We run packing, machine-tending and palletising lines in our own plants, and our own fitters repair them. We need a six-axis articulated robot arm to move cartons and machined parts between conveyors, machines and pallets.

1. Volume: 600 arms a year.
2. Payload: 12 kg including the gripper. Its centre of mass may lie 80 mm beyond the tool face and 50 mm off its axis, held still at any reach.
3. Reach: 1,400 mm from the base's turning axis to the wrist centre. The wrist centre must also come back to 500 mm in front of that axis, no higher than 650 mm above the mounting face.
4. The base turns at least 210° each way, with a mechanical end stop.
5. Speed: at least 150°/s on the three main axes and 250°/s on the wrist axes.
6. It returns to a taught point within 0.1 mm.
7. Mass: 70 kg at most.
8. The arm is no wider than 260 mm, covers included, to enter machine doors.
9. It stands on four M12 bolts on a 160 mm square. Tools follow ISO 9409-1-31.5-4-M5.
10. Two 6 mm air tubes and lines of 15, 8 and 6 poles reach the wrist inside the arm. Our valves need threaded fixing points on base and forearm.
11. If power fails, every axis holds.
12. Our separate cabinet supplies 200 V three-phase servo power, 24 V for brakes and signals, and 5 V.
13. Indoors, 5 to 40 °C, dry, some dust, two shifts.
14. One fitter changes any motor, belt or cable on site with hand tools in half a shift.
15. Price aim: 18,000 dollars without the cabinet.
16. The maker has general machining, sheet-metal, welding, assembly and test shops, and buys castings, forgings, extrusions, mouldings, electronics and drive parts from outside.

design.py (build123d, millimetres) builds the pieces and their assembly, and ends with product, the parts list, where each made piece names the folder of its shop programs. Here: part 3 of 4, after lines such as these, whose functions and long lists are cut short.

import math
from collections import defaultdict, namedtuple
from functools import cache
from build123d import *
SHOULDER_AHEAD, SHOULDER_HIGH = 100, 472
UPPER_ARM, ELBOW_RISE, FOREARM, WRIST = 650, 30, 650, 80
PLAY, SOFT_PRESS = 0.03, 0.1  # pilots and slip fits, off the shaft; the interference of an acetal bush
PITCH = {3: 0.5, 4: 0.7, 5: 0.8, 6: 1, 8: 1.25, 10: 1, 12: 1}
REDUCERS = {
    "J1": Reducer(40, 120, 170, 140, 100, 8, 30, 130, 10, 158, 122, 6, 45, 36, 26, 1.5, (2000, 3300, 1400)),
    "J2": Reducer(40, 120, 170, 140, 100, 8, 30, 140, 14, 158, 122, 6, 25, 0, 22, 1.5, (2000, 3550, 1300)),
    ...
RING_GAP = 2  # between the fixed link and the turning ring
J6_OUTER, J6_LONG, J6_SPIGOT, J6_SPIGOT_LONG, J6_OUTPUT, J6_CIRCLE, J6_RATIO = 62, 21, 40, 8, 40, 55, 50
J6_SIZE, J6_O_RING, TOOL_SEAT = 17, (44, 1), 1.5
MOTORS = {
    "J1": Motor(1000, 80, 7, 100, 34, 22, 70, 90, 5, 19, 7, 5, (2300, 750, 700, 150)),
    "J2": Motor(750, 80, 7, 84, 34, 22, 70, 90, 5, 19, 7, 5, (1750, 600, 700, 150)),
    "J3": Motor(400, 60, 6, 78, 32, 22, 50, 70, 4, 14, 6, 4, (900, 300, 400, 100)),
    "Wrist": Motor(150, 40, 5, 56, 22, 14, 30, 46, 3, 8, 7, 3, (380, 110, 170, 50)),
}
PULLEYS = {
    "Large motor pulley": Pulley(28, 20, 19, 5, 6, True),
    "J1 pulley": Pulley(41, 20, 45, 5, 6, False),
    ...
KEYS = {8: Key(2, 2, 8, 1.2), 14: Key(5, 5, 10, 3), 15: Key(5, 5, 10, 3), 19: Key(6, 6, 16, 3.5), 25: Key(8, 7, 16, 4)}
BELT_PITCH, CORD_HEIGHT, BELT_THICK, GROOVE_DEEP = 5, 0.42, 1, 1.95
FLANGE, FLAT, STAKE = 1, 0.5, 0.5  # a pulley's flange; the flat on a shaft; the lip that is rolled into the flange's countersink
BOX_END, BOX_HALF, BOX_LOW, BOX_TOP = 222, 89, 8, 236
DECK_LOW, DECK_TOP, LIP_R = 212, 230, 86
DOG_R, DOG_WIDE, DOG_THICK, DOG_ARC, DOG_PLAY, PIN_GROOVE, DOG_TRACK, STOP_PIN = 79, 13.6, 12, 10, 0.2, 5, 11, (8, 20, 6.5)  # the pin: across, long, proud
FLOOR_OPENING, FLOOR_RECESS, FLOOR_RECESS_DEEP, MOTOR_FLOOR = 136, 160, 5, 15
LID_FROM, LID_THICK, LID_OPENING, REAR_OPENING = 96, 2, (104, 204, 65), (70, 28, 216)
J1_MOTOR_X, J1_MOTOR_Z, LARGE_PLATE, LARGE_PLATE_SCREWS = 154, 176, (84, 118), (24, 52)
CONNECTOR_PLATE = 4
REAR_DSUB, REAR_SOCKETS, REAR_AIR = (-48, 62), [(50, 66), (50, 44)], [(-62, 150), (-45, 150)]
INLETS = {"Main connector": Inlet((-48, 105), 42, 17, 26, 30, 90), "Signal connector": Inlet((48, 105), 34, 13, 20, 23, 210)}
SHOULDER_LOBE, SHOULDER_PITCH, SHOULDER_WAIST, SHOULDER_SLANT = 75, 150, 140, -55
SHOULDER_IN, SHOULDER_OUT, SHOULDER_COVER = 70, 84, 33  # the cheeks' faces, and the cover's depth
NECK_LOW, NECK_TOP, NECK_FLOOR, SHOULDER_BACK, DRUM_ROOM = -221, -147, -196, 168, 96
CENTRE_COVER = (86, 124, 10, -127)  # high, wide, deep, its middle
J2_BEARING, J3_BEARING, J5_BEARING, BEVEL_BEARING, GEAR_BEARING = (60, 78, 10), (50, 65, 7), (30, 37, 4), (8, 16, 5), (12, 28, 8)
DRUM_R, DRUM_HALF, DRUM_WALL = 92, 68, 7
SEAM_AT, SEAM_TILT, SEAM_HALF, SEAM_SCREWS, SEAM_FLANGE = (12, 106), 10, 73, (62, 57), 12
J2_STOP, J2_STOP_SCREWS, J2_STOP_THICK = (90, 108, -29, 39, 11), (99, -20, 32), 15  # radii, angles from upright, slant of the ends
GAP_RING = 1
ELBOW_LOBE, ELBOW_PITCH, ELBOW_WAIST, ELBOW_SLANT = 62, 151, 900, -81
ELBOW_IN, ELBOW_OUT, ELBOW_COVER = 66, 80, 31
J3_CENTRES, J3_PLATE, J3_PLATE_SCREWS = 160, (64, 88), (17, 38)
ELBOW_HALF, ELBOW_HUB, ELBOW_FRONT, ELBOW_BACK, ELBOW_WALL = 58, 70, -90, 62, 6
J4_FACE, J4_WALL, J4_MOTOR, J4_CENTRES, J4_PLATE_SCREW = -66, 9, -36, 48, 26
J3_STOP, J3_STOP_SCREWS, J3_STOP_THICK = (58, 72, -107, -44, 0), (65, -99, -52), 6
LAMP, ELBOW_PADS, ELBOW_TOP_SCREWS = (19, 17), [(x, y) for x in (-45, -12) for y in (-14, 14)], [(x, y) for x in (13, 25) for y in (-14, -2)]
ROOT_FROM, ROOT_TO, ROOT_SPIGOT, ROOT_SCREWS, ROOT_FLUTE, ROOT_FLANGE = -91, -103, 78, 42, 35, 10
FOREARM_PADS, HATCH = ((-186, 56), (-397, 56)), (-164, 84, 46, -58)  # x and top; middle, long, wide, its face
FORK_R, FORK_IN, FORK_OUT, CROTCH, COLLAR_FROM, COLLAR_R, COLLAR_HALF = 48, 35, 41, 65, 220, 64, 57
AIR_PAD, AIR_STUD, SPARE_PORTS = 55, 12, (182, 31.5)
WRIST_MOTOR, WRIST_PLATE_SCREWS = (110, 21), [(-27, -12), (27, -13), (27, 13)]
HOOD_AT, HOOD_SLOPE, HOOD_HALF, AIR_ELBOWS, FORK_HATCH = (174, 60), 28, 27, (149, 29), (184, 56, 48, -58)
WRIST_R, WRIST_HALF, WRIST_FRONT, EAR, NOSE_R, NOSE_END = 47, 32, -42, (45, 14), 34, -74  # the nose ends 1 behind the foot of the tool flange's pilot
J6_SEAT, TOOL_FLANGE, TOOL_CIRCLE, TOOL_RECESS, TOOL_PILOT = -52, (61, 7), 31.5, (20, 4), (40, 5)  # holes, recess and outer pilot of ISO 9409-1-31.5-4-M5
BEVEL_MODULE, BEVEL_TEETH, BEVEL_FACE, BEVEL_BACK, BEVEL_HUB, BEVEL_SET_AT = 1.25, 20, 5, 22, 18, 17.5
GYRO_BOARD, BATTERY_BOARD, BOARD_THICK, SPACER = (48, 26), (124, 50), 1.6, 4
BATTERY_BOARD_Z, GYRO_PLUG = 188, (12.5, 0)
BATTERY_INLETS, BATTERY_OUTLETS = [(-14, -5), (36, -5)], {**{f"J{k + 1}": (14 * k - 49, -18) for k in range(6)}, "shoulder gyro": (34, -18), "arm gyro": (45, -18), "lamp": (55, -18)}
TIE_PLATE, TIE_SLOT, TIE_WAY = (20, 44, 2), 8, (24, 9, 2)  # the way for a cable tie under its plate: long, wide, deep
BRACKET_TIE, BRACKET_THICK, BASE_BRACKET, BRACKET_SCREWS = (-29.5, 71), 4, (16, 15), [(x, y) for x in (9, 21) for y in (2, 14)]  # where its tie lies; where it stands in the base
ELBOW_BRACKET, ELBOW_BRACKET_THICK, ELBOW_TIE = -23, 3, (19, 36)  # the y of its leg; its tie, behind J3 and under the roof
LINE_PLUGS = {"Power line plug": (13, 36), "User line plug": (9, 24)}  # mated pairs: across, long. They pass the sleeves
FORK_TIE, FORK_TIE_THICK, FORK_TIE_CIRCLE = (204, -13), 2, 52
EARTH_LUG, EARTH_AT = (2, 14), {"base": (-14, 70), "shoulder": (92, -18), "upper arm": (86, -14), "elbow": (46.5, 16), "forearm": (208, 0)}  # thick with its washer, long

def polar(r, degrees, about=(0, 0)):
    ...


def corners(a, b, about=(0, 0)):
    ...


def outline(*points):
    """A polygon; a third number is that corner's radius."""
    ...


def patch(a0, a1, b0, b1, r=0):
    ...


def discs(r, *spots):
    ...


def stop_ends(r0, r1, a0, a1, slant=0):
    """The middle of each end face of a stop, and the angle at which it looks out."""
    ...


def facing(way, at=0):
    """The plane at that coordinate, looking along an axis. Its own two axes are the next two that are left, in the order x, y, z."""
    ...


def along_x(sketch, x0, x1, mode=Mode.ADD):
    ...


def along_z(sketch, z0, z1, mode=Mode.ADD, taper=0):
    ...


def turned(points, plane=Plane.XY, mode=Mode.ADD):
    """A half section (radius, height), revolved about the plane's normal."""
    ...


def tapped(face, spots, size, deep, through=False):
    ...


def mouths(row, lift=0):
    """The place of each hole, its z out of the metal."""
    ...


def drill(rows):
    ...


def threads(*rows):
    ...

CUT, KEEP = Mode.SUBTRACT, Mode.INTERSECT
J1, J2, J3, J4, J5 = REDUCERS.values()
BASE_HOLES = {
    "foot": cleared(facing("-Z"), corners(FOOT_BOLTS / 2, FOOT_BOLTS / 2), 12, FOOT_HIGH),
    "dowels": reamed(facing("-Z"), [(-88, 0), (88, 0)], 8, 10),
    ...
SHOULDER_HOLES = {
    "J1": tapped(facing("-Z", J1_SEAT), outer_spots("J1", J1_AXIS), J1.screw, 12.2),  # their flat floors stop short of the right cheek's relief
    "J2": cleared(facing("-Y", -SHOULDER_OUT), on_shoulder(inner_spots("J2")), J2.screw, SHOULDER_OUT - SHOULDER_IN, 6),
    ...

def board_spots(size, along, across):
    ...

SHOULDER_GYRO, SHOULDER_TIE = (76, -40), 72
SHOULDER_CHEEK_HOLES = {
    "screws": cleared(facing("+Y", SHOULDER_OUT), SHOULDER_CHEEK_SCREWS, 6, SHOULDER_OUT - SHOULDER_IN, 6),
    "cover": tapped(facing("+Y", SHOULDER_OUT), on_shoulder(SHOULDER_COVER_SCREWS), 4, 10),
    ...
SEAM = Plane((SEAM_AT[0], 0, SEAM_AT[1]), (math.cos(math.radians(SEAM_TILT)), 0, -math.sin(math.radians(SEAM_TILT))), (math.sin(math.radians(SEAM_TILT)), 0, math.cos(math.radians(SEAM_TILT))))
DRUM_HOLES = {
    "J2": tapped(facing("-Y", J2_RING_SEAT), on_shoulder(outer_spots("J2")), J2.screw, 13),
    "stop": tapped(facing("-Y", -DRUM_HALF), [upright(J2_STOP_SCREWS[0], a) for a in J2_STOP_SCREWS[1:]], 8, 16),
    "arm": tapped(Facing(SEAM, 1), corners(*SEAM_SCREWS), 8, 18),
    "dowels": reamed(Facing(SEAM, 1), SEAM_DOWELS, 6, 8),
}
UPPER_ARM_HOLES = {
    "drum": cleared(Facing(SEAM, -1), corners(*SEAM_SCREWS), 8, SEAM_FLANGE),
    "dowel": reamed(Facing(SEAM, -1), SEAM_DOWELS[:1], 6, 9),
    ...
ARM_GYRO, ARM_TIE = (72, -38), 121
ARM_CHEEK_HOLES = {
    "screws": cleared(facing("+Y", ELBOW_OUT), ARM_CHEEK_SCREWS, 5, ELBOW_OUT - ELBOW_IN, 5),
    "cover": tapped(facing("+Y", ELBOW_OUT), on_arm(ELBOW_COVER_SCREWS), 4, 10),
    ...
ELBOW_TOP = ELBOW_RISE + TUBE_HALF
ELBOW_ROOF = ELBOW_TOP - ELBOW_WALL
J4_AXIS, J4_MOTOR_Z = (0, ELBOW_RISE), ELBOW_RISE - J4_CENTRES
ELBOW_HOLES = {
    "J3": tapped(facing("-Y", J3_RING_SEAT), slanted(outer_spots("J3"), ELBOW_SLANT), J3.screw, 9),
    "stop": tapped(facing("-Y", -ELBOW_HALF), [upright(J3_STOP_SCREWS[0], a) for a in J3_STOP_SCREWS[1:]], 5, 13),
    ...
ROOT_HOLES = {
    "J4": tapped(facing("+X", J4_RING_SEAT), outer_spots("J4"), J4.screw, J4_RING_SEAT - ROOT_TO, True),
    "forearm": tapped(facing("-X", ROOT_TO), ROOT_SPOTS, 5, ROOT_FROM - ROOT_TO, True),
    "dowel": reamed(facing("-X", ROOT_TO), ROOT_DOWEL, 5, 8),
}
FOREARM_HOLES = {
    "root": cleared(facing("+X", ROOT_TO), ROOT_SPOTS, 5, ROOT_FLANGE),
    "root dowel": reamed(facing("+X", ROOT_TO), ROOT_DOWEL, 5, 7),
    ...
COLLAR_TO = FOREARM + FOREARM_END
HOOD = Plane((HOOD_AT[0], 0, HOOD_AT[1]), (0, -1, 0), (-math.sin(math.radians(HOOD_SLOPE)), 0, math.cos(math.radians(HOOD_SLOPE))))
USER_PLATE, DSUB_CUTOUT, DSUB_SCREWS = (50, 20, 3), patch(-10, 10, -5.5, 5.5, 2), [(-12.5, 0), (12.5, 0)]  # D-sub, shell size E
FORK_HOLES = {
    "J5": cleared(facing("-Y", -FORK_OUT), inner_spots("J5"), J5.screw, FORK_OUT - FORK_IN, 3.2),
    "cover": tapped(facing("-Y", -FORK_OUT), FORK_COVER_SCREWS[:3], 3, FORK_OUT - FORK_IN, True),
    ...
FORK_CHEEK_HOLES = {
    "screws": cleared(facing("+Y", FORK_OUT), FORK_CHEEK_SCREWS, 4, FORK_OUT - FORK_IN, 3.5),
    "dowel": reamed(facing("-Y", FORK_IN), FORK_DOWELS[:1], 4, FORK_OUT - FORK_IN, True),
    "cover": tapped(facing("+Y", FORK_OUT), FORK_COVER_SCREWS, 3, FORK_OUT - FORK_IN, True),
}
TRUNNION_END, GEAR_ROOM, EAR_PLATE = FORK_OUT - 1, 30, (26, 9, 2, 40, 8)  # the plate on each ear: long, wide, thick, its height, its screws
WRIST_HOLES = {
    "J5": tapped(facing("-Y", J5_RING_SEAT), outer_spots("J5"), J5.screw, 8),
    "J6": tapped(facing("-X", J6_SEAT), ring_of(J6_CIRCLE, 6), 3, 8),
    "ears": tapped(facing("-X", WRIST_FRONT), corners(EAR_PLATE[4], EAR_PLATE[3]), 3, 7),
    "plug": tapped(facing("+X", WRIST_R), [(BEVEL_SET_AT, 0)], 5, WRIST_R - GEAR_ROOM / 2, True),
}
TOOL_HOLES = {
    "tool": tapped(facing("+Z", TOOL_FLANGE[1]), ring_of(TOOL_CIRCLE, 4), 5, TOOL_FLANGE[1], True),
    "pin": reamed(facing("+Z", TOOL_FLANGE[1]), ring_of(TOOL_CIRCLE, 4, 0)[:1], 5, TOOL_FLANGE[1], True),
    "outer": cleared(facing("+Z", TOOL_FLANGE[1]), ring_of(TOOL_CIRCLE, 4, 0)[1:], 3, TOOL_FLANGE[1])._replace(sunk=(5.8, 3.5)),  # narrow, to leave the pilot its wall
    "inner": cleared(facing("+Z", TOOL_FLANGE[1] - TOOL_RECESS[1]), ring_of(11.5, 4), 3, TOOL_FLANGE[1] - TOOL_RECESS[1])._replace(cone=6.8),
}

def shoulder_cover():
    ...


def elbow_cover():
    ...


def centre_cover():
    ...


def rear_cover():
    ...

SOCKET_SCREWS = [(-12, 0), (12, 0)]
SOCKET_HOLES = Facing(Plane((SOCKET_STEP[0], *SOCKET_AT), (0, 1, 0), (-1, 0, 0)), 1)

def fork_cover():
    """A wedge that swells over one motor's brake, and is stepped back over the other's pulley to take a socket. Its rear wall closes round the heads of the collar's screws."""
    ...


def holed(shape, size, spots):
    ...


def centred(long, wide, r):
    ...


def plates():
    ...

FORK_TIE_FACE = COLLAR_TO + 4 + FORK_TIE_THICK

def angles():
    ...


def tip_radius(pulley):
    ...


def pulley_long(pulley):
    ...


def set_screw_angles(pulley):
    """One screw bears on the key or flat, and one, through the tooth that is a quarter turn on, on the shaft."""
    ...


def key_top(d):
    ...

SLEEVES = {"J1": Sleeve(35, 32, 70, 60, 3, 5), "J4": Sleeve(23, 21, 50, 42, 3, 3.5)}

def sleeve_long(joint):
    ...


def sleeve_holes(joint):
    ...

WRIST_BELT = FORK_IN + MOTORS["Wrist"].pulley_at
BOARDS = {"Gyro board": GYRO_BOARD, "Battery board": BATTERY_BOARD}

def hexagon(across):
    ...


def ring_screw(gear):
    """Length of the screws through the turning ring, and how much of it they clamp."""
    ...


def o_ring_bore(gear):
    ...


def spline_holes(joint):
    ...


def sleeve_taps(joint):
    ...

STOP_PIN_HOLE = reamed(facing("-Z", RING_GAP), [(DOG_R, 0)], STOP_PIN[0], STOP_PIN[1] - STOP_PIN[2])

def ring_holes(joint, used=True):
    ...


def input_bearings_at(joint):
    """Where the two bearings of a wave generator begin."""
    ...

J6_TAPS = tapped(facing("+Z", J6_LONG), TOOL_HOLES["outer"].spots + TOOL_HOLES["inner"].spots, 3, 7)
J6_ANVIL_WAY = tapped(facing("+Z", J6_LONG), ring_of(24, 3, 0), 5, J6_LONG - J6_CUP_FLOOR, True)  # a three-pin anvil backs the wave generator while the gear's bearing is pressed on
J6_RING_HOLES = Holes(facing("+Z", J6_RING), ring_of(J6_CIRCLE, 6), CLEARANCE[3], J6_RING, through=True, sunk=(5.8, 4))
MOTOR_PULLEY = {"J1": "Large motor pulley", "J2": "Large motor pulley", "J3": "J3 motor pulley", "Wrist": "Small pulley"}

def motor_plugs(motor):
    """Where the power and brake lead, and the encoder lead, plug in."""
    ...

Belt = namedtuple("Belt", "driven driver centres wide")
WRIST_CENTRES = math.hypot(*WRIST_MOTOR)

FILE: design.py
BELTS = {"J1": Belt("J1 pulley", "Large motor pulley", J1_MOTOR_X, 16), "J2": Belt("J2 pulley", "Large motor pulley", SHOULDER_PITCH, 16), "J3": Belt("J3 pulley", "J3 motor pulley", J3_CENTRES, 12),
         "J4": Belt("J4 pulley", "Small pulley", J4_CENTRES, 6), "Wrist": Belt("Small pulley", "Small pulley", WRIST_CENTRES, 6)}


def belt_loop(belt, grow):
    r0, r1 = (tip_radius(PULLEYS[name]) + grow for name in belt[:2])
    a, motor = math.degrees(math.acos((r0 - r1) / belt.centres)), (belt.centres, 0)
    with BuildSketch() as sketch:
        with BuildLine():
            ThreePointArc(polar(r0, a), (-r0, 0), polar(r0, -a))
            ThreePointArc(polar(r1, a, motor), polar(r1, 0, motor), polar(r1, -a, motor))
            for side in (-a, a):
                Line(polar(r0, side), polar(r1, side, motor))
        make_face()
    return sketch.sketch


@cache
def make_belt(name):
    belt = BELTS[name]
    with BuildPart() as band:
        along_z(belt_loop(belt, BELT_THICK) - belt_loop(belt, 0.01), -belt.wide / 2, belt.wide / 2)
    return band.part


BEVEL_SET_SCREW = tapped(facing("+X", BEVEL_HUB / 2), [(0, BEVEL_SET_AT)], 3, BEVEL_HUB / 2 - 3, True)


@cache
def make_mitre_gear():
    """The apex of its cones is the origin."""
    cone, m = BEVEL_MODULE * BEVEL_TEETH / math.sqrt(2), BEVEL_MODULE
    toe, bore, angle = 1 - BEVEL_FACE / cone, BEVEL_BEARING[0] / 2, math.radians(20)
    section = lambda high, k=1: (k * (cone + high) / math.sqrt(2), k * (cone - high) / math.sqrt(2))
    involute = lambda a: math.tan(a) - a
    gap = lambda high: (cone + high) * ((math.pi * m / 2 + 0.14) / 2 / cone - involute(angle) + involute(math.acos(min(1, cone * math.cos(angle) / (cone + high)))))
    flank = [(h * m, gap(h * m)) for h in (-1.25, -0.5, 0, 0.5, 1.2)]
    sink = lambda h, w: h - w * w / 2 / cone
    space = [(sink(h, w), s * w) for s in (-1, 1) for h, w in flank[::s]]
    with BuildPart() as cutter:
        loft([Plane((k * cone / math.sqrt(2), 0, k * cone / math.sqrt(2)), (1, 0, -1), (1, 0, 1)) * outline(*((k * h, k * w) for h, w in space)) for k in (toe - 0.1, 1.06)], ruled=True)
    with BuildPart() as gear:
        turned([(bore, section(-1.6 * m, toe)[1]), section(-1.6 * m, toe), section(m, toe), section(m), section(-2 * m), (BEVEL_HUB / 2, section(-2 * m)[1]), (BEVEL_HUB / 2, BEVEL_BACK - 1), (5, BEVEL_BACK - 1), (5, BEVEL_BACK), (bore, BEVEL_BACK)])
        with PolarLocations(0, BEVEL_TEETH):
            add(cutter.part, mode=CUT)
        drill({"set screw": BEVEL_SET_SCREW})
    return gear.part


@cache
def make_fitting(name):
    """Connectors and fittings: the panel's face is z = 0, the outside +z."""
    with BuildPart() as fitting:
        if name in INLETS:
            inlet = INLETS[name]
            r, barrel = inlet.shell / 2, inlet.barrel / 2
            along_z(holed(centred(inlet.flange, inlet.flange, 4), 3, corners(inlet.screws, inlet.screws)), 0, 3)
            turned([(0, -16), (barrel, -16), (barrel, 1), (r, 1), (r, 43), (r - 3, 43), (r - 3, 29), (0, 29)])
            along_z(Rot(0, 0, inlet.key) * patch(r - 5, r - 2, -1.5, 1.5), 29, 42)
        elif name in LINE_PLUGS:
            r, half = LINE_PLUGS[name][0] / 2, LINE_PLUGS[name][1] / 2
            turned([(0, -half), (r - 1, -half), (r - 1, -half / 2), (r, -half / 2), (r, half / 2), (r - 1, half / 2), (r - 1, half), (0, half)])
        elif name == "Jack post":
            along_z(hexagon(4.75) - discs(1.4), 0, 5)
            turned([(0, -4), (1.5, -4), (1.5, 0.5), (0, 0.5)])
        elif name == "D-sub":
            along_z(holed(centred(31, 12.5, 1), 3, DSUB_SCREWS), 0, 1)
            along_z(outline((-8.2, 4, 2), (8.2, 4, 2), (6.8, -4, 2), (-6.8, -4, 2)), 1, 7)
            along_z(centred(19, 10, 2), 0, -9)
        elif name == "Rear socket":
            along_z(hexagon(15), 0, 5)
            turned([(0, -12), (6, -12), (6, 14), (4, 14), (4, 6), (0, 6)])
        elif name == "Air union":
            along_z(hexagon(13) - discs(4), 0, 5)
            turned([(3, -12), (5, -12), (5, 20), (3, 22), (3, 58), (2, 58), (2, 2), (3, 2)])
        elif name == "Lamp nut":
            along_z(hexagon(18) - discs(6), 0, 6)
        elif name == "Air elbow":
            along_z(hexagon(10), 0, 4)
            turned([(0, -AIR_STUD - 9), (1.9, -AIR_STUD - 9), (2.4, -AIR_STUD - 5), (2, -AIR_STUD - 5), (2, -AIR_STUD), (3, -AIR_STUD), (3, 1), (4.5, 1), (4.5, 16, 2), (0, 16)])
            along_x(discs(5.2, (0, 11)), 2, -17)
            along_x(discs(3, (0, 11)), 0, -17, CUT)
            along_z(discs(1.5), -AIR_STUD - 9, 12, CUT)
        elif name == "Fork socket":
            along_z(centred(29, 12, 2) - discs(1.2, *SOCKET_SCREWS), 0, 1.5)
            along_z(centred(18, 12, 1.5), 1.5, 9)
            along_z(centred(14, 8, 0.5), 3, 9, CUT)
            along_z(centred(15.6, 8.6, 1), 0, -10)
        elif name == "Lamp holder":
            turned([(0, -18), (6, -18), (6, 0), (9, 0), (9, 4), (7.5, 4), (7.5, 3), (8, 3), (8, 2), (0, 2)])
        elif name == "Lamp lens":
            turned([(0, 2), (8, 2), (8, 3), (7.5, 3), (7.5, 12, 4), (0, 12)])
        elif name == "Earth lug":
            along_z(discs(4.2) + patch(0, 8, -2, 2) - discs(2.15), 0, EARTH_LUG[0])
            along_x(discs(2, (0, 2.5)), 7, EARTH_LUG[1])
        elif name == "Cable tie":
            outer, inner = (outline(*((s * (y + t), z + t * up, *r) for s in (-1, 1) for y, z, up, *r in [(TIE_SLOT - 0.6, 0, -1), (TIE_SLOT - 0.6, 2.4, 0), (12.6, 10, 0, 4), (12.6, 25.5, 1, 8 + t)][::s])) for t in (1.1, 0))
            along_x(outer - inner, -2.4, 2.4)
            along_x(patch(13, 17, 11, 16, 0.5), -3.5, 3.5)
        elif name == "Spacer":
            along_z(discs(3) - discs(1.6), 0, SPACER)
    return fitting.part


# ================================================================ where each copy stands, on which body, and in which order it goes in
ON_J2 = Pos(-SHOULDER_AHEAD, 0, SHOULDER_HIGH)
ON_J3 = ON_J2 * Pos(0, 0, UPPER_ARM)
ON_J4 = ON_J3 * Pos(0, 0, ELBOW_RISE)
ON_J5 = ON_J4 * Pos(-FOREARM, 0, 0)
UP, DOWN, LEFT, RIGHT, AHEAD, BACK = (0, 0, 1), (0, 0, -1), (0, -1, 0), (0, 1, 0), (-1, 0, 0), (1, 0, 0)
FLIP = Rot(180, 0, 0)

places, bought, bodies, joins, order = defaultdict(list), {}, defaultdict(list), [], [[]]


def frame(origin, x, z):
    return Plane(origin, x, z).location


def sideways(y, slant, way):
    """On a cheek: x along its kidney, z to the left or the right."""
    x, z = polar(1, slant)
    return frame((0, y, 0), (x, 0, z), way)


def axis_of(place):
    return [round(v, 6) for v in Plane(place).z_dir]


def copy_of(piece, body, place):
    places[piece].append(place)
    bodies[body].append(f"{piece}-{len(places[piece])}")
    return bodies[body][-1]


def step(copies, way=None, travel=150):
    order[-1].append({"put": copies, **({"from": list(way), "travel": travel} if way and order[-1] else {})})
    return copies[0]


def put(piece, body, place, way=None, travel=150):
    return step([copy_of(piece, body, place)], way, travel)


def bench():
    order.append([])


def mount(name, way, travel=300):
    """What was built on the bench goes in as one."""
    steps = order.pop()
    order[-1].append({"group": name, "steps": steps})
    step([f"@{name}"], way, travel)


FASTENERS = {"ISO4762": "Screw M", "ISO7380": "Button screw M", "ISO10642": "Countersunk screw M", "ISO4026": "Set screw M", "ISO2338": "Dowel ", "TAPPING": "Tapping screw "}
fasteners = {}


def fasten(body, spots, d, long, standard="ISO4762"):
    name = f"{FASTENERS[standard]}{d}x{long}"
    fasteners[name] = standard, d, long
    bought[name] = {"bought": f"{standard} {'' if standard in ('ISO2338', 'TAPPING') else 'M'}{d}x{long}", "finish": "steel" if standard == "ISO2338" else "zinc steel"}
    copies = [copy_of(name, body, spot) for spot in spots]
    step(copies, axis_of(spots[0]), long + 20)
    return copies


def in_flutes(body, spots, d, long):
    """These screws are laid into their flutes from the side."""
    for side in (-1, 1):
        fasten(body, [spot for spot in spots if spot.position.Y * side > 0], d, long)
        order[-1][-1] = {"put": order[-1][-1]["put"], "path": [[v * (long + 2) for v in axis_of(spots[0])], [0, side * 90, 0]]}


def over(link, row, lift=0):
    """Screws that bear so far out from the mouths of these holes."""
    return [link * mouth for mouth in mouths(row, lift)]


def behind(link, row, thick):
    """Screws that come through these holes from their far side."""
    return [link * mouth * FLIP for mouth in mouths(row, -thick)]


def dowel(body, host, link, row, long):
    for pin in fasten(body, over(link, row, -row.deep), row.d, long, "ISO2338"):
        joins.append([pin, host, "press"])


def bearing(name, size, label, inner_body, outer_body, place, way):
    for ring in ("inner", "outer"):
        bought[f"{name} {ring} ring"] = {"bought": f"ball bearing {label}, {size[0]} x {size[1]} x {size[2]}", "finish": "steel", "material": "bearing steel 100Cr6"}
    step([copy_of(f"{name} inner ring", inner_body, place), copy_of(f"{name} outer ring", outer_body, place)], way, 60)


def fit_pulley(name, body, place, way, travel=60):
    """place: the pulley's inner end, x toward its key or flat. The two set screws hold it along the shaft, and take up the play."""
    pulley = PULLEYS[name]
    r, middle, key = pulley.bore / 2, pulley_long(pulley) / 2, KEYS.get(pulley.bore)
    if key:
        label = "x".join(map(str, key[:3]))
        bought[f"Key {label}"] = {"bought": f"parallel key DIN 6885 A {label}", "finish": "steel", "material": "steel C45"}
        put(f"Key {label}", body, place * Pos(r - key.sunk, 0, middle), axis_of(place * Rot(0, 90, 0)), 2 * key.high)
    if pulley.flanged:
        bench()
    wheel = put(name, body, place, way, travel)
    if pulley.flanged:
        for end in (place * Pos(0, 0, FLANGE) * FLIP, place * Pos(0, 0, FLANGE + pulley.wide)):
            joins.append([wheel, put(name.replace("pulley", "pulley flange"), body, end, axis_of(end), 30), "stake"])
        mount(wheel, way, travel)
    for angle, tip in zip(set_screw_angles(pulley), (key_top(pulley.bore) if key else r - FLAT, r - PLAY / 2)):
        set_screw(body, place * Rot(0, 0, angle), tip, middle, pulley.set_screw, pulley.set_long)
    return wheel


def set_screw(body, place, tip, z, d, long):
    fasten(body, [place * frame((tip + long, 0, z), (0, 1, 0), BACK)], d, long, "ISO4026")


def fit_bush(name, body, host, place, way, join="press"):
    joins.append([put(name, body, place, way, 50), host, join])


def fit_stop(joint, body, half, sizes, thick):
    """On the left side of its link, with a rubber buffer on each end."""
    at = AXES[joint][0] * Plane.XZ.offset(half).location
    bench()
    stop = put(f"{joint} stop", body, at)
    for spot, way in stop_ends(*sizes):
        end = at * frame((*spot, thick / 2), (*polar(1, way + 90), 0), (*polar(1, way), 0))
        joins.append([put(f"{joint} buffer", body, end, axis_of(end), 20), stop, "glue"])
    mount(f"{joint} stop", LEFT, 60)


REDUCER_PARTS, MOTOR_PARTS = ("circular spline", "flexspline", "wave generator"), ("stator", "rotor", "brake", "encoder")
LINKS = ["base", "shoulder", "upper arm", "elbow", "forearm", "wrist", "flange"]
AXES = {"J1": (Pos(), UP), "J2": (ON_J2, RIGHT), "J3": (ON_J3, RIGHT), "J4": (ON_J4 * Pos(J4_FACE, 0, 0), AHEAD), "J5": (ON_J5, RIGHT), "J6": (ON_J5 * Pos(-WRIST, 0, 0), AHEAD)}
GEAR_AT = {"J1": Pos(0, 0, DECK_TOP), "J2": ON_J2 * sideways(-SHOULDER_IN, SHOULDER_SLANT + 180, RIGHT), "J3": ON_J3 * sideways(-ELBOW_IN, ELBOW_SLANT + 180, RIGHT),
           "J4": ON_J4 * frame((J4_FACE, 0, 0), RIGHT, AHEAD), "J5": ON_J5 * sideways(-FORK_IN, 180, RIGHT), "J6": ON_J5 * frame((J6_SEAT, 0, 0), RIGHT, AHEAD)}
INPUT_TURN = {"J4": Rot(0, 0, -90), "J6": Rot(0, 0, 180 / BEVEL_TEETH)}
MOTOR_AT = {"J1": Pos(J1_MOTOR_X, 0, J1_MOTOR_Z), "J2": ON_J2 * sideways(-SHOULDER_OUT, SHOULDER_SLANT, LEFT) * Pos(SHOULDER_PITCH, 0), "J3": ON_J3 * sideways(-ELBOW_OUT, ELBOW_SLANT, LEFT) * Pos(J3_CENTRES, 0),
            "J4": ON_J3 * frame((J4_MOTOR, 0, J4_MOTOR_Z), UP, AHEAD), "J5": ON_J5 * sideways(-FORK_IN, 0, LEFT) * Pos(*WRIST_MOTOR), "J6": ON_J5 * sideways(FORK_IN, 0, RIGHT) * Pos(*WRIST_MOTOR)}
wheels, motors = defaultdict(dict), {}


def links_of(joint):
    return LINKS[int(joint[1]) - 1], LINKS[int(joint[1])]


def reducer_unit(joint, way=None):
    at, gear = GEAR_AT[joint], REDUCERS.get(joint)
    label = f"strain wave reducer size {gear.size}, {gear.ratio}:1, with crossed roller bearing" if gear else f"strain wave reducer size {J6_SIZE}, {J6_RATIO}:1, cup type, with crossed roller bearing"
    label += " and a seat for a stop pin" * (joint == "J1")
    rows = ([spline_holes(joint)], sleeve_taps(joint), []) if gear else ([], [J6_TAPS, J6_ANVIL_WAY], [])
    for part, grams, taps, finish in zip(REDUCER_PARTS, gear.grams if gear else (360, 100, 80), rows, ("blackened steel", "steel", "steel")):
        bought[f"{joint} {part}"] = {"bought": label, "finish": finish, "material": "alloy steel 42CrMo4", "grams": grams, "threads": threads(*taps)}
    (fixed, turning), fast = links_of(joint), f"{joint} input"
    parts = [copy_of(f"{joint} {part}", body, at * turn) for part, body, turn in zip(REDUCER_PARTS, (fixed, turning, fast), (Pos(), Pos(), INPUT_TURN.get(joint, Pos())))]
    for ring, carriers in (("inner", (fast, fast)), ("outer", (fixed, turning))):
        name = f"{joint} input bearing {ring} ring"
        bought[name] = {"bought": label, "finish": "steel", "material": "bearing steel 100Cr6"}
        parts += [copy_of(name, body, at * Pos(0, 0, z)) for body, z in zip(carriers, input_bearings_at(joint))]
    step(parts, way, 120)


def fit_o_ring(joint, bore, cord):
    bought[f"{joint} O-ring"] = {"bought": f"ORING {bore}x{cord}", "material": "rubber NBR"}
    put(f"{joint} O-ring", links_of(joint)[0], GEAR_AT[joint] * Pos(0, 0, 0.4 * cord), axis_of(GEAR_AT[joint] * FLIP), 80)


def fit_reducer(joint):
    """With its O-ring, into the link that it turns. A hollow one gets its sleeve and pulley on the bench."""
    at, gear, (fixed, turning) = GEAR_AT[joint], REDUCERS[joint], links_of(joint)
    way = axis_of(at * FLIP)
    if joint in SLEEVES:
        bench()
    reducer_unit(joint, way)
    if joint in SLEEVES:
        top = at * Pos(0, 0, gear.high + gear.boss_high)
        sleeve = put(f"{joint} sleeve", turning, top, axis_of(at))
        fasten(turning, over(top, sleeve_holes(joint)["screws"]), 3, 6)
        fit_input_pulley(joint)
        fit_bush(f"{joint} sleeve mouth", turning, sleeve, top * Pos(0, 0, -sleeve_long(joint)), way, "snap")
        mount(f"{joint} reducer", way, 120)
    row = ring_holes(joint)
    fasten(turning, over(at, row, -row.sunk[1]), gear.screw, ring_screw(gear)[0])
    fit_o_ring(joint, o_ring_bore(gear), gear.cord)


def fit_input_pulley(joint):
    place = GEAR_AT[joint] * INPUT_TURN.get(joint, Pos()) * Pos(0, 0, -REDUCERS[joint].pulley_at) * FLIP
    wheels[joint]["driven"] = fit_pulley(f"{joint} pulley" if f"{joint} pulley" in PULLEYS else "Small pulley", f"{joint} input", place, axis_of(place))


def fit_motor(joint, size, plate, body, link, row, way):
    """Motor, plate and pulley are built on the bench; the plate's slots tension the belt."""
    at, motor = MOTOR_AT[joint], MOTORS[size]
    for part, grams, finish in zip(MOTOR_PARTS, motor.grams, ("black paint", "steel", "blackened steel", "black plastic")):
        bought[f"{size} motor {part}"] = {"bought": f"AC servo motor 200 V {motor.watts} W, 3000 rpm (6500 at most), with 24 V spring brake and 17-bit absolute encoder", "finish": finish, "grams": grams}
    bench()
    motors[joint] = [copy_of(f"{size} motor {part}", f"{joint} rotor" if part == "rotor" else body, at) for part in MOTOR_PARTS]
    step(motors[joint])
    put(plate, body, at, axis_of(at), 60)
    fasten(body, behind(at, plates()[plate].holes["motor"], motor.plate + motor.flange), motor.screw, motor.plate + motor.flange)
    wheels[joint]["driver"] = fit_pulley(MOTOR_PULLEY[size], f"{joint} rotor", at * Pos(0, 0, motor.pulley_at), axis_of(at))
    mount(f"{joint} motor", way, 250)
    name = joint if joint in BELTS else "Wrist"
    middle = at * Pos(0, 0, motor.pulley_at + pulley_long(PULLEYS[MOTOR_PULLEY[size]]) / 2)
    normal, there = Vector(axis_of(at)), AXES["J5" if joint == "J6" else joint][0].position
    centre = there + normal * (middle.position - there).dot(normal)
    long = round(belt_loop(BELTS[name], CORD_HEIGHT).wire().length / BELT_PITCH) * BELT_PITCH
    bought[f"{name} belt"] = {"bought": f"timing belt T5 x {long}, {BELTS[name].wide} wide", "finish": "black rubber", "material": "rubber CR"}
    wheels[joint]["belt"] = copy_of(f"{name} belt", body, frame(centre, middle.position - centre, normal))
    order[-1].append({"put": [wheels[joint]["belt"]], "in_place": "wound"})  # an endless belt, laid on while the motor is loose
    fasten(body, over(link, row, motor.plate), motor.screw, motor.plate + motor.flange)


def fit_board(name, body, wall, long):
    at = wall * Pos(0, 0, SPACER)
    spots = [at * Pos(*spot) for spot in board_spots(BOARDS[name], 0, 0)]
    step([copy_of("Spacer", body, spot * Pos(0, 0, -SPACER)) for spot in spots], axis_of(at), 40)
    put(name, body, at, axis_of(at), 40)
    fasten(body, [spot * Pos(0, 0, BOARD_THICK) for spot in spots], 3, long)
    return body, at


def fit_cover(name, cover, body, at, long):
    put(name, body, at, axis_of(at), 80)
    fasten(body, [at * Pos(x, y, cover.seat) for x, y in cover.screws], cover.size, long)


def fit_dsub(body, at):
    put("D-sub", body, at, axis_of(at), 40)
    step([copy_of("Jack post", body, at * Pos(x, y, 1)) for x, y in DSUB_SCREWS], axis_of(at), 30)


def fit_earth(body, at, long):
    earths[body] = at
    put("Earth lug", body, at, axis_of(at), 30)
    fasten(body, [at * Pos(0, 0, EARTH_LUG[0])], 4, long, "ISO7380")


def tie_on(name, body, at, over_foot=False):
    y, z, turn = angles()[name].tie
    leg = frame((-angles()[name].thick, y, z), RIGHT, BACK) if over_foot else frame((0, y, z), RIGHT, AHEAD)
    order[-1].append({"put": [copy_of("Cable tie", body, at * leg * Rot(0, 0, turn))], "in_place": "tied"})


def fit_line_plug(line, piece, body, middle, heading, way):
    at = Plane(middle, z_dir=heading).location
    line_plugs[line, body] = at, LINE_PLUGS[piece][1]
    put(piece, body, at, way, 120)


BASE_BRACKET_AT, ELBOW_BRACKET_AT = frame((*BASE_BRACKET, FLOOR_RECESS_DEEP), RIGHT, UP), ON_J3 * frame((0, ELBOW_BRACKET, ELBOW_ROOF), RIGHT, DOWN)
FORK_TIE_AT = ON_J5 * frame((FORK_TIE_FACE, 0, FORK_TIE[1]), DOWN, AHEAD)


def male(d, long):
    return [{"male": True, "d": d, "pitch": PITCH[d], "from": [0, 0, 0], "to": [0, 0, -long]}]


def plan_base_and_shoulder():
    put("Base", "base", Pos())
    put("J1 dog", "dog", Pos(0, 0, DECK_TOP - DOG_TRACK), UP, 60)
    bench()
    shoulder = put("Shoulder", "shoulder", ON_J2)
    dowel("shoulder", shoulder, ON_J2, SHOULDER_HOLES["dowels"], 16)
    fit_reducer("J1")
    dowel("shoulder", "J1 flexspline-1", GEAR_AT["J1"], STOP_PIN_HOLE, STOP_PIN[1])
    mount("shoulder", UP)
    fasten("base", behind(Pos(), BASE_HOLES["deck"], DECK_TOP - DECK_LOW), J1.screw, 30)
    fit_motor("J1", "J1", "Large motor plate", "base", Pos(), BASE_HOLES["motor"], UP)

    bench()
    drum = put("Drum", "upper arm", ON_J2)
    dowel("upper arm", drum, ON_J2, DRUM_HOLES["dowels"], 16)
    fit_reducer("J2")
    joins.append([put("J2 gap ring", "upper arm", GEAR_AT["J2"] * Pos(0, 0, RING_GAP - GAP_RING), LEFT, 60), "J2 flexspline-1", "glue"])
    fit_bush("J2 liner", "upper arm", drum, ON_J2 * sideways(SHOULDER_IN + J2_BEARING[2], 0, RIGHT), RIGHT)
    bearing("J2 bearing", J2_BEARING, "6812-2RS C3", "upper arm", "shoulder", ON_J2 * sideways(SHOULDER_IN, 0, RIGHT), RIGHT)
    mount("drum", RIGHT)
    fasten("shoulder", over(ON_J2, SHOULDER_HOLES["J2"], -SHOULDER_HOLES["J2"].sunk[1]), J2.screw, 20)
    put("Shoulder cheek", "shoulder", ON_J2, RIGHT)
    fasten("shoulder", over(ON_J2, SHOULDER_CHEEK_HOLES["screws"], -SHOULDER_CHEEK_HOLES["screws"].sunk[1]), 6, 16)
    fit_input_pulley("J2")
    fit_motor("J2", "J2", "Large motor plate", "shoulder", ON_J2, SHOULDER_HOLES["motor"], LEFT)
    fit_stop("J2", "upper arm", DRUM_HALF, J2_STOP, J2_STOP_THICK)
    fasten("upper arm", over(ON_J2, DRUM_HOLES["stop"], J2_STOP_THICK), 8, 25)


def plan_arm_and_elbow():
    arm = put("Upper arm", "upper arm", ON_J2, tuple(SEAM.z_dir))
    in_flutes("upper arm", behind(ON_J2, UPPER_ARM_HOLES["drum"], SEAM_FLANGE), 8, 25)
    dowel("upper arm", arm, ON_J2, UPPER_ARM_HOLES["cheek dowels"], 16)

    bench()
    elbow = put("Elbow", "elbow", ON_J3)
    bench()
    flange = put("J4 flange", "forearm", ON_J4)
    dowel("forearm", flange, ON_J4, ROOT_HOLES["dowel"], 14)
    fit_reducer("J4")
    mount("J4 flange", AHEAD)
    fasten("elbow", behind(ON_J3, ELBOW_HOLES["J4"], J4_WALL), J4.screw, 16)
    fasten("elbow", over(ON_J3, ELBOW_HOLES["plug"]), 5, 5, "ISO4026")
    fit_motor("J4", "Wrist", "J4 motor plate", "elbow", ON_J3, ELBOW_HOLES["motor"], BACK)
    order[-1].append({"put": [copy_of("Elbow tie bracket", "elbow", ELBOW_BRACKET_AT)], "path": [[0, 0, -17], [120, 0, 0]]})
    fasten("elbow", over(ON_J3, ELBOW_HOLES["tie"]), 3, 10)
    step([copy_of(part, "elbow", over(ON_J3, ELBOW_HOLES["lamp"])[0]) for part in ("Lamp holder", "Lamp lens")], UP, 40)
    order[-1].append({"put": [copy_of("Lamp nut", "elbow", ON_J3 * Pos(*LAMP, ELBOW_ROOF - 6))], "path": [[0, 0, -25], [120, 0, 0]]})
    fit_reducer("J3")
    dowel("elbow", elbow, ON_J3, ELBOW_HOLES["stop dowels"], 14)
    fit_stop("J3", "elbow", ELBOW_HALF, J3_STOP, J3_STOP_THICK)
    fasten("elbow", over(ON_J3, ELBOW_HOLES["stop"], J3_STOP_THICK), 5, 16, "ISO10642")
    fit_bush("J3 liner", "elbow", elbow, ON_J3 * sideways(ELBOW_IN + J3_BEARING[2], 0, RIGHT), RIGHT)
    bearing("J3 bearing", J3_BEARING, "6810-2RS C3", "elbow", "upper arm", ON_J3 * sideways(ELBOW_IN, 0, RIGHT), RIGHT)
    mount("elbow", RIGHT)
    fasten("upper arm", over(ON_J2, UPPER_ARM_HOLES["J3"], -UPPER_ARM_HOLES["J3"].sunk[1]), J3.screw, 16)
    put("Elbow cheek", "upper arm", ON_J3, RIGHT)
    fasten("upper arm", over(ON_J2, ARM_CHEEK_HOLES["screws"], -ARM_CHEEK_HOLES["screws"].sunk[1]), 5, 16)
    fit_input_pulley("J3")
    fit_motor("J3", "J3", "J3 motor plate", "upper arm", ON_J2, UPPER_ARM_HOLES["motor"], LEFT)


BEVEL_AT = ON_J5 * frame((0, 0, 0), BACK, RIGHT)


def plan_forearm_and_wrist():
    forearm = put("Forearm", "forearm", ON_J4, AHEAD)
    in_flutes("forearm", behind(ON_J4, FOREARM_HOLES["root"], ROOT_FLANGE), 5, 20)
    dowel("forearm", forearm, ON_J4, FOREARM_HOLES["fork dowel"], 14)
    bench()
    fork = put("Fork", "forearm", ON_J5)
    dowel("forearm", fork, ON_J5, FORK_HOLES["dowels"], 12)
    put("Fork tie plate", "forearm", FORK_TIE_AT, BACK, 60)
    fasten("forearm", over(ON_J5, FORK_HOLES["tie"], FORK_TIE_THICK), 3, 6, "ISO7380")

    bench()
    put("Wrist housing", "wrist", ON_J5)
    for z, way in ((BEVEL_BACK, LEFT), (TRUNNION_END - BEVEL_BEARING[2], RIGHT)):
        bearing("Bevel bearing", BEVEL_BEARING, "688-2RS", "bevel shaft", "wrist", BEVEL_AT * Pos(0, 0, z), way)
    put("Bevel shaft", "bevel shaft", BEVEL_AT, RIGHT)
    put("Mitre gear", "bevel shaft", BEVEL_AT, LEFT)
    set_screw("bevel shaft", BEVEL_AT, BEVEL_BEARING[0] / 2 - FLAT, BEVEL_SET_AT, 3, 5)
    fasten("wrist", over(ON_J5, WRIST_HOLES["plug"], -0.5), 5, 6, "ISO4026")
    bench()
    reducer_unit("J6")
    gear = GEAR_AT["J6"] * INPUT_TURN["J6"] * Pos(0, 0, J6_SEAT)
    bearing("Gear bearing", GEAR_BEARING, "6001-2RS", "J6 input", "wrist", gear * Pos(0, 0, BEVEL_BACK), BACK)
    joins.append(["Gear bearing inner ring-1", "J6 wave generator-1", "press"])
    fasten("flange", over(GEAR_AT["J6"], J6_ANVIL_WAY, -0.5), 5, 6, "ISO4026")  # with thread sealant, they keep the grease in
    put("Mitre gear", "J6 input", gear, BACK)
    set_screw("J6 input", gear, BEVEL_BEARING[0] / 2 - FLAT, BEVEL_SET_AT, 3, 5)
    fit_o_ring("J6", *J6_O_RING)
    mount("J6 reducer", AHEAD)
    fasten("wrist", over(GEAR_AT["J6"], J6_RING_HOLES, -J6_RING_HOLES.sunk[1]), 3, 20)
    face = GEAR_AT["J6"] * Pos(0, 0, J6_LONG)
    put("Tool flange", "flange", face, AHEAD)
    fasten("flange", over(face, TOOL_HOLES["outer"], -TOOL_HOLES["outer"].sunk[1]), 3, 8)
    fasten("flange", over(face, TOOL_HOLES["inner"]), 3, 8, "ISO10642")
    step([copy_of("Ear plate", "wrist", ON_J5 * frame((WRIST_FRONT, 0, s * EAR_PLATE[3]), RIGHT, AHEAD)) for s in (-1, 1)], AHEAD, 60)
    fasten("wrist", over(ON_J5, WRIST_HOLES["ears"], EAR_PLATE[2]), 3, 6, "ISO7380")
    fit_reducer("J5")
    bearing("J5 bearing", J5_BEARING, "6706-2RS", "wrist", "forearm", ON_J5 * sideways(FORK_IN, 0, RIGHT), RIGHT)
    mount("wrist", RIGHT)
    fasten("forearm", over(ON_J5, FORK_HOLES["J5"], -FORK_HOLES["J5"].sunk[1]), J5.screw, 8)
    put("Fork cheek", "forearm", ON_J5, RIGHT)
    fasten("forearm", over(ON_J5, FORK_CHEEK_HOLES["screws"], -FORK_CHEEK_HOLES["screws"].sunk[1]), 4, 8)
    mount("fork", AHEAD)
    in_flutes("forearm", behind(ON_J5, FORK_HOLES["collar"], COLLAR_TO - COLLAR_FROM), 5, 20)
    fit_input_pulley("J5")
    wheels["J6"]["driven"] = fit_pulley("Small pulley", "bevel shaft", BEVEL_AT * Pos(0, 0, WRIST_BELT), RIGHT)
    fit_motor("J5", "Wrist", "Wrist motor plate", "forearm", ON_J5, FORK_HOLES["J5 motor"], LEFT)
    fit_motor("J6", "Wrist", "Wrist motor plate", "forearm", ON_J5, FORK_HOLES["J6 motor"], RIGHT)


PANEL = Plane.YZ.offset(BOX_END).location
SHOULDER_CHEEK_AT, ELBOW_CHEEK_AT = ON_J2 * sideways(SHOULDER_OUT, SHOULDER_SLANT, RIGHT), ON_J3 * sideways(ELBOW_OUT, ELBOW_SLANT, RIGHT)
FORK_COVERS_AT = [ON_J5 * sideways(-FORK_OUT, 0, LEFT), ON_J5 * sideways(FORK_OUT, 0, RIGHT)]
BASE_PLUGS_X, BASE_PLUGS_PITCH = 150, 14  # the line plugs lie beside the J1 motor

USER_LINES = {"15 poles": REAR_DSUB, "8 poles": REAR_SOCKETS[0], "6 poles": REAR_SOCKETS[1]}
board_at, earths, line_plugs = {}, {}, {}


def plan_electrics_and_covers():
    for name, body, cheek, (along, across) in (("shoulder gyro", "shoulder", SHOULDER_CHEEK_AT, SHOULDER_GYRO), ("arm gyro", "upper arm", ELBOW_CHEEK_AT, ARM_GYRO)):
        board_at[name] = fit_board("Gyro board", body, cheek * Pos(along, -across), 12)
    for body, cheek, along, row in (("shoulder", SHOULDER_CHEEK_AT, SHOULDER_TIE, SHOULDER_CHEEK_HOLES["tie"]), ("upper arm", ELBOW_CHEEK_AT, ARM_TIE, ARM_CHEEK_HOLES["tie"])):
        put("Tie plate", body, cheek * Pos(along, 0), RIGHT, 40)
        fasten(body, over(ON_J2, row, TIE_PLATE[2]), 4, 8, "ISO7380")
        order[-1].append({"put": [copy_of("Cable tie", body, cheek * Pos(along, 0))], "in_place": "tied"})
        fit_earth(body, cheek * Pos(EARTH_AT[body][0], -EARTH_AT[body][1]), 8)
    fit_earth("elbow", ON_J3 * frame((ELBOW_BACK, *EARTH_AT["elbow"]), LEFT, BACK), 8)
    fit_earth("forearm", ON_J5 * sideways(-FORK_OUT, 0, LEFT) * Pos(*EARTH_AT["forearm"]) * Rot(0, 0, 180), 8)
    tie_on("Elbow tie bracket", "elbow", ELBOW_BRACKET_AT, True)
    tie_on("Fork tie plate", "forearm", FORK_TIE_AT)
    y, z = INLETS["Main connector"].at
    for k, joint in enumerate(("J6", "J2", "J3", "J4", "J5"), -2):
        fit_line_plug(joint, "Power line plug", "base", (BASE_PLUGS_X, y, z + k * BASE_PLUGS_PITCH), AHEAD, BACK)
    for (line, spot), side in zip(USER_LINES.items(), (0, -1, 1)):
        fit_line_plug(line, "User line plug", "base", (BASE_PLUGS_X, *spot), AHEAD, BACK)
        middle, heading = ((162, side * 41, -side * 16), (-0.7, side * 0.7, -side * 0.2)) if side else ((164, 0, 24), (1, 0, 0.5))
        fit_line_plug(line, "User line plug", "forearm", ON_J5.position + Vector(middle), heading, RIGHT if side > 0 else LEFT)

    bench()
    put("Connector plate", "base", PANEL)
    rows = plates()["Connector plate"].holes
    step([copy_of(name, "base", PANEL * Pos(*inlet.at, CONNECTOR_PLATE)) for name, inlet in INLETS.items()], BACK, 40)
    fasten("base", over(PANEL, rows["inlets"], 3), 3, 6)
    fit_dsub("base", PANEL * Pos(*REAR_DSUB, CONNECTOR_PLATE))
    for name, row in (("Rear socket", rows["sockets"]), ("Air union", rows["air"])):
        step([copy_of(name, "base", at) for at in over(PANEL, row)], BACK, 40)
    fit_earth("base", PANEL * Pos(*EARTH_AT["base"]) * FLIP * Rot(0, 0, -90), 6)
    board_at["battery"] = fit_board("Battery board", "base", PANEL * Pos(0, BATTERY_BOARD_Z) * Rot(0, 180, 0), 10)
    mount("connector plate", BACK, 80)
    fasten("base", over(Pos(), BASE_HOLES["rear"], CONNECTOR_PLATE), 4, 10)
    put("Base lid", "base", Pos(0, 0, BOX_TOP), UP, 30)
    fasten("base", over(Pos(), BASE_HOLES["lid"], LID_THICK), 4, 8, "ISO7380")
    bench()
    put("Floor plate", "base", Pos(0, 0, FLOOR_RECESS_DEEP - LID_THICK))
    put("Tie bracket", "base", BASE_BRACKET_AT, UP, 30)
    fasten("base", behind(BASE_BRACKET_AT, angles()["Tie bracket"].holes["screws"], BRACKET_THICK + LID_THICK), 3, 6, "ISO7380")
    tie_on("Tie bracket", "base", BASE_BRACKET_AT)
    mount("floor plate", DOWN, 110)
    fasten("base", over(Pos(), BASE_HOLES["floor"], LID_THICK), 4, 8, "ISO7380")

    for name, link, hatch, row in (("Forearm hatch", ON_J4, HATCH, FOREARM_HOLES["hatch"]), ("Fork hatch", ON_J5, FORK_HATCH, FORK_HOLES["hatch"])):
        put(name, "forearm", link * Pos(0, 0, hatch[3] - plates()[name].thick), DOWN, 30)
        fasten("forearm", over(link, row, plates()[name].thick), 3, 6, "ISO7380")
    hood = ON_J5 * HOOD.location
    put("User plate", "forearm", hood, axis_of(hood), 40)
    fasten("forearm", over(ON_J5, FORK_HOLES["user plate"], USER_PLATE[2]), 3, 8, "ISO7380")
    fit_dsub("forearm", hood * Pos(0, 0, USER_PLATE[2]))
    step([copy_of("Air elbow", "forearm", at) for at in over(ON_J5, FORK_HOLES["air"])], UP, 30)
    fasten("forearm", over(ON_J5, FORK_HOLES["ports"]), 4, 6, "ISO7380")

    for way, side in ((LEFT, -1), (RIGHT, 1)):
        fit_cover("Shoulder cover", shoulder_cover(), "shoulder", ON_J2 * sideways(side * SHOULDER_OUT, SHOULDER_SLANT, way), 30)
        fit_cover("Elbow cover", elbow_cover(), "upper arm", ON_J3 * sideways(side * ELBOW_OUT, ELBOW_SLANT, way), 30)
    fit_cover("Centre cover", centre_cover(), "shoulder", ON_J2 * Plane.YZ.offset(SHOULDER_BACK).location * Pos(0, CENTRE_COVER[3]), 10)
    fit_cover("Rear cover", rear_cover(), "elbow", ON_J3 * Plane.YZ.offset(ELBOW_BACK).location, 10)
    for at in FORK_COVERS_AT:
        fit_cover("Fork cover", fork_cover(), "forearm", at, 10)
        socket = at * SOCKET_HOLES.plane.location
        put("Fork socket", "forearm", socket, AHEAD, 30)
        fasten("forearm", [socket * Pos(x, y, 1.5) for x, y in SOCKET_SCREWS], 2.2, 6.5, "TAPPING")


# ================================================================ the harness
def stations():
    """The middle line of the harness, from the column to the fork: body, place, heading. From the tie on the elbow cheek it bows to J3, and loops through the rear cover to the next tie."""
    up_cheek, up_arm = (-Vector(x, 0, z) for x, z in (polar(1, SHOULDER_SLANT), polar(1, ELBOW_SLANT)))
    return {
        "column": ("base", (45.5, 0, 76), AHEAD), "J1 in": ("base", (0, 0, 168), UP), "J1 out": ("shoulder", (0, 0, 268), UP),
        "neck": ("shoulder", (-5, 28, 294), (-0.2, 1, 0.25)), "shoulder window": ("shoulder", (-14, 70, 305), (-0.1, 1, 0.4)),
        "shoulder cover": ("shoulder", (-23, 99, 345), (-0.35, 0.08, 1)), "shoulder tie": ("shoulder", (-59, 98, 413), up_cheek),
        "J2": ("upper arm", (-100, 72, 472), LEFT), "drum": ("upper arm", (-94, 14, 510), (0.1, -0.55, 1)), "seam": ("upper arm", (-88, 0, 585), UP),
        "waist": ("upper arm", (-79, 0, 750), UP), "hump": ("upper arm", (-72, 18, 885), (0, 0.45, 1)), "arm window": ("upper arm", (-71, 60, 940), (0, 1, 0.85)),
        "arm tie": ("upper arm", (-81, 94, 1002), up_arm), "bow": ("upper arm", (-52, 94, 1058), (0.1, 0, 1)), "bow end": ("upper arm", (-78, 95, 1108), (-1, 0, 0.8)),
        "J3": ("elbow", (-101, 66, 1123), LEFT), "J3 out": ("elbow", (-75, 33, 1118), (1, -0.2, -0.3)), "rear wall": ("elbow", (-42, 26, 1109), (1, -0.2, -0.1)),
        "rear cover": ("elbow", (-13, 9, 1134), (0, -0.5, 1)), "loop end": ("elbow", (-46, -11, 1171), AHEAD), "elbow tie": ("elbow", (-81, -11.5, 1169), AHEAD),
        "J4 in": ("elbow", (-134, 0, 1152), AHEAD), "J4 out": ("forearm", (-210, 0, 1152), AHEAD), "collar": ("forearm", (-546, 0, 1152), AHEAD),
    }


TIED, CORE_R, TIED_R = ("column", "shoulder tie", "arm tie", "elbow tie", "collar"), 9.2, 11.2
# Each line: across, colour, and its angle in the bundle. What goes on to the fork makes the core, about the 15-pole line; the rest lies round that.
Lead = namedtuple("Lead", "d colour angle")
CORE = {"15 poles": Lead(5, "grey", None), "right air": Lead(6, "blue", 2), "J5": Lead(5, "orange", 54), "J5 encoder": Lead(4, "black", 93), "8 poles": Lead(4.5, "grey", 129),
        "left air": Lead(6, "blue", 178), "earth": Lead(2.5, "green", 216), "J6": Lead(5, "orange", 247), "J6 encoder": Lead(4, "black", 285), "6 poles": Lead(4, "grey", 317)}
LEADS = {**CORE, "J1": Lead(6, "orange", None), "J1 encoder": Lead(4, "black", None), "signals": Lead(5.5, "black", None),
         "J2": Lead(6, "orange", 305), "J2 encoder": Lead(4, "black", 278), "shoulder gyro": Lead(3.5, "black", 255), "J3": Lead(5, "orange", 95), "J3 encoder": Lead(4, "black", 118),
         "arm gyro": Lead(3.5, "black", 5), "J4": Lead(5, "orange", 342), "J4 encoder": Lead(4, "black", 162), "lamp": Lead(1.6, "red", 135), "lamp return": Lead(1.6, "black", 145)}


def harness(line, first, last):
    """One line's points, at its own place in the bundle."""
    d, _, angle = LEADS[line]
    r = 0 if angle is None else CORE_R + (-d if line in CORE else d) / 2
    points, side, before = {}, Vector(0, 1, 0), None
    for name, (body, at, heading) in reversed(stations().items()):
        heading = Vector(heading).normalized()
        if before and before.cross(heading).length > 1e-6:
            side = side.rotate(Axis((0, 0, 0), before.cross(heading)), before.get_angle(heading))
        across, up = polar(min(r, TIED_R - d / 2) if name in TIED else r, angle or 0)
        points[name], before = (body, Vector(at) + side * across + side.cross(heading) * up, heading), heading
    names = list(stations())
    return [points[name] for name in names[names.index(first):names.index(last) + 1]]


def end_at(body, place, spot, heading):
    return body, (place * Pos(*spot)).position, (place * Pos(*heading)).position - place.position


def runs():
    """Each length of cable or tube: its line, and its points."""
    def plug(joint, which, way):
        motor = MOTORS.get(joint, MOTORS["Wrist"])
        return [end_at(links_of("J5" if joint == "J6" else joint)[0], MOTOR_AT[joint], motor_plugs(motor)[which], way)]

    def panel(spot, deep, dy=0, dz=0):
        return [("base", (BOX_END + CONNECTOR_PLATE - deep, spot[0] + dy, spot[1] + dz), AHEAD)]

    def board(name, spot, way):
        return [end_at(*board_at[name], (*spot, BOARD_THICK + 2), way)]

    def half(line, body, end):
        at, long = line_plugs[line, body]
        return [end_at(body, at, (0, 0, end * long / 2), UP)]

    def lug(body, way):
        return [end_at(body, earths[body], (EARTH_LUG[1], 0, 2.5), way)]

    def via(body, link, *spots):
        return [end_at(body, link, spot, heading) for spot, heading in spots]

    def from_board(outlet, dx=0):
        """Down from the battery board, round the J1 motor and on toward the first tie."""
        (x, y), k = BATTERY_OUTLETS[outlet], list(BATTERY_OUTLETS).index(outlet)
        side, wide, z = (1, 46, 162 - 5 * k) if x < 25 else (-1, 70, 186 - 5 * k)
        behind_motor = [((202, 22 - x, z), (-0.3, 1, -0.3))] * (-15 < x < 25)
        return board("battery", (x + dx, y), (-side * 0.6, -1, 1)) + via("base", Pos(), *behind_motor, ((166, side * wide, z), AHEAD), ((100, side * 40, z - 8), (-1, -side * 0.5, -0.6)))

    power, signal = (inlet.at for inlet in INLETS.values())
    yield "J1", panel(power, 16, -7, -7) + via("base", Pos(), ((186, -60, 70), DOWN), ((206, -34, 38), (0.3, 1, -0.2))) + plug("J1", 0, (-1, 1, 0))
    yield "J1 encoder", board("battery", BATTERY_OUTLETS["J1"], (0, -1, 1)) + via("base", Pos(), ((203, 30, 110), (0, -0.2, -1))) + plug("J1", 1, (-1, -0.3, -1))
    for (x, y), dy in zip(BATTERY_INLETS, (-3, 3)):
        yield "signals", panel(signal, 16, dy) + via("base", Pos(), ((190, 46 + dy, 128), (0.1, -0.3, 1)), ((205, 10 - x, 166), (0, -0.6, 1))) + board("battery", (x, y), (0, 1, -1))

    ends = {  # where a motor's two cables leave the harness, and the way of each from there; J2's turn back after the tie that takes J1's twist
        "J2": ("shoulder tie", "shoulder", SHOULDER_CHEEK_AT, lambda k: [((51, -28, 15 + 7 * k), LEFT), ((SHOULDER_TIE, -48, 15 + 7 * k), BACK), ((146, -42 - 5 * k, 15 + 7 * k), BACK), ((SHOULDER_PITCH + 40, 6.5 - 13 * k, -22), DOWN)]),
        "J3": ("hump", "upper arm", ON_J2, lambda k: []),
        "J4": ("elbow tie", "elbow", ON_J3, lambda k: [((-14, 20 - 44 * k, 34), (0, 0.5 - k, -1)), ((16, 22 - 46 * k, 15), (1, 0.6 * k - 0.3, 0))]),
        "J5": ("collar", "forearm", ON_J5, lambda k: [((168, 26, 14 + 10 * k), (-1, 0.9, 0.1))]),
        "J6": ("collar", "forearm", ON_J5, lambda k: [((168, -26, -14 - 10 * k), (-1, -0.9, -0.1))]),
    }
    for joint, (last, body, link, spots) in ends.items():
        into = {"J2": UP, "J4": (-1, 0, -1)}.get(joint, AHEAD)
        yield joint, panel(power, 16, 0, (line_plugs[joint, "base"][0].position.Z - power[1]) / 3) + half(joint, "base", -1)
        yield joint, half(joint, "base", 1) + harness(joint, "column", last) + via(body, link, *spots(0)) + plug(joint, 0, into)
        line = f"{joint} encoder"
        yield line, from_board(joint) + harness(line, "column", last) + via(body, link, *spots(1)) + plug(joint, 1, into)
    for line, last, bend, way in (("shoulder gyro", "shoulder tie", ((-24, -22, 22), RIGHT), 0.6), ("arm gyro", "arm window", ((34, -8, 14), (-1, 0.4, 0)), -0.6)):
        yield line, from_board(line) + harness(line, "column", last) + via(*board_at[line], bend) + board(line, GYRO_PLUG, (way, 0, -1))
    for line, dx in (("lamp", 0.8), ("lamp return", -0.8)):
        yield line, from_board("lamp", dx) + harness(line, "column", "elbow tie") + via("elbow", ON_J3, ((2, 6 + 2 * dx, 58), (0.3, 1, 0)), ((LAMP[0] + 2.5 * dx, LAMP[1], ELBOW_TOP - 18), UP))

    yield "earth", panel(power, 16, 7, 0) + via("base", Pos(), ((201, -26, 102), RIGHT)) + lug("base", AHEAD)
    yield "earth", lug("base", BACK) + via("base", Pos(), ((204, 8, 98), (-0.3, 1, 0)), ((170, 47, 90), AHEAD), ((122, 45, 88), (-1, -0.2, 0))) + harness("earth", "column", "shoulder window") + lug("shoulder", AHEAD)
    yield "earth", lug("shoulder", BACK) + via("shoulder", SHOULDER_CHEEK_AT, ((116, 12, 13), (0, -0.6, 1))) + harness("earth", "shoulder tie", "arm tie") + lug("upper arm", AHEAD)
    yield "earth", lug("upper arm", BACK) + via("upper arm", ELBOW_CHEEK_AT, ((107, 0, 9), (-0.3, -1, 0.3))) + harness("earth", "bow", "rear wall") + via("elbow", ON_J3, ((72, 20, 6), UP)) + lug("elbow", AHEAD)
    yield "earth", lug("elbow", BACK) + via("elbow", ON_J3, ((72, 12, 28), (0, -1, 1))) + harness("earth", "loop end", "collar") + via("forearm", ON_J5, ((180, -28, -2), LEFT)) + lug("forearm", AHEAD)

    outlets = [(ON_J5 * HOOD.location * Pos(0, 0, USER_PLATE[2] - 9), 9), *((cover * SOCKET_HOLES.plane.location * Pos(0, 0, -10), 12) for cover in FORK_COVERS_AT)]
    for (line, spot), (outlet, deep) in zip(USER_LINES.items(), outlets):
        yield line, panel(spot, deep) + half(line, "base", -1)
        yield line, half(line, "base", 1) + harness(line, "column", "collar") + via("forearm", ON_J5, ((139, 0, 2), UP)) * (spot == REAR_DSUB) + half(line, "forearm", -1)
        yield line, half(line, "forearm", 1) + via("forearm", outlet, ((0, 0, 0), UP))
    for line, spot, side in zip(("left air", "right air"), REAR_AIR, (-1, 1)):
        to_elbow = via("forearm", ON_J5, ((176, side * 13, 2), (-1, side * 0.45, 0.2)), ((AIR_ELBOWS[0], side * AIR_ELBOWS[1], AIR_PAD - AIR_STUD - 9), UP))
        yield line, panel(spot, 12) + via("base", Pos(), ((122, spot[0] + 4 * (side < 0), spot[1]), (-1, 0.1, -0.1))) + harness(line, "column", "collar") + to_elbow


def cables():
    return [{"d": LEADS[line].d, "finish": f"{LEADS[line].colour} plastic", "through": [[body, [round(v, 2) for v in Vector(at)], [round(v, 3) for v in Vector(way).normalized()]] for body, at, way in points]} for line, points in runs()]


def copies(piece, shape):
    return [place * shape for place in places[piece]]


def made(material, finish, *names, **more):
    return {name: {"folder": name.lower().replace(" ", "_"), "material": material, "finish": finish, **more} for name in names}


# N m rated and peak, degrees a second. Rated is 70% of the motor's torque through belt and reducer, or less where the reducer, belt or flange bears less.
# The controller sets each move's acceleration by the load and the reach: it keeps the tilt on the J4 bearing under 187 N m, and J3's mean torque under its rating.
# 12 kg at the wrist's allowed 25 N m asks 143 N m of J3, which is for moves only: a load that is held still with the forearm level stands 90 mm out at most.
RATINGS = {"J1": (280, 459, 200), "J2": (365, 802, 167), "J3": (140, 204, 200), "J4": (40, 74, 300), "J5": (33, 70, 360), "J6": (11, 23, 720)}


def hinge(name, on, moves, place, axis, **more):
    return {"name": name, "type": "hinge", "on": on, "moves": moves, "at": [round(v, 3) for v in place.position], "axis": list(axis), **more}
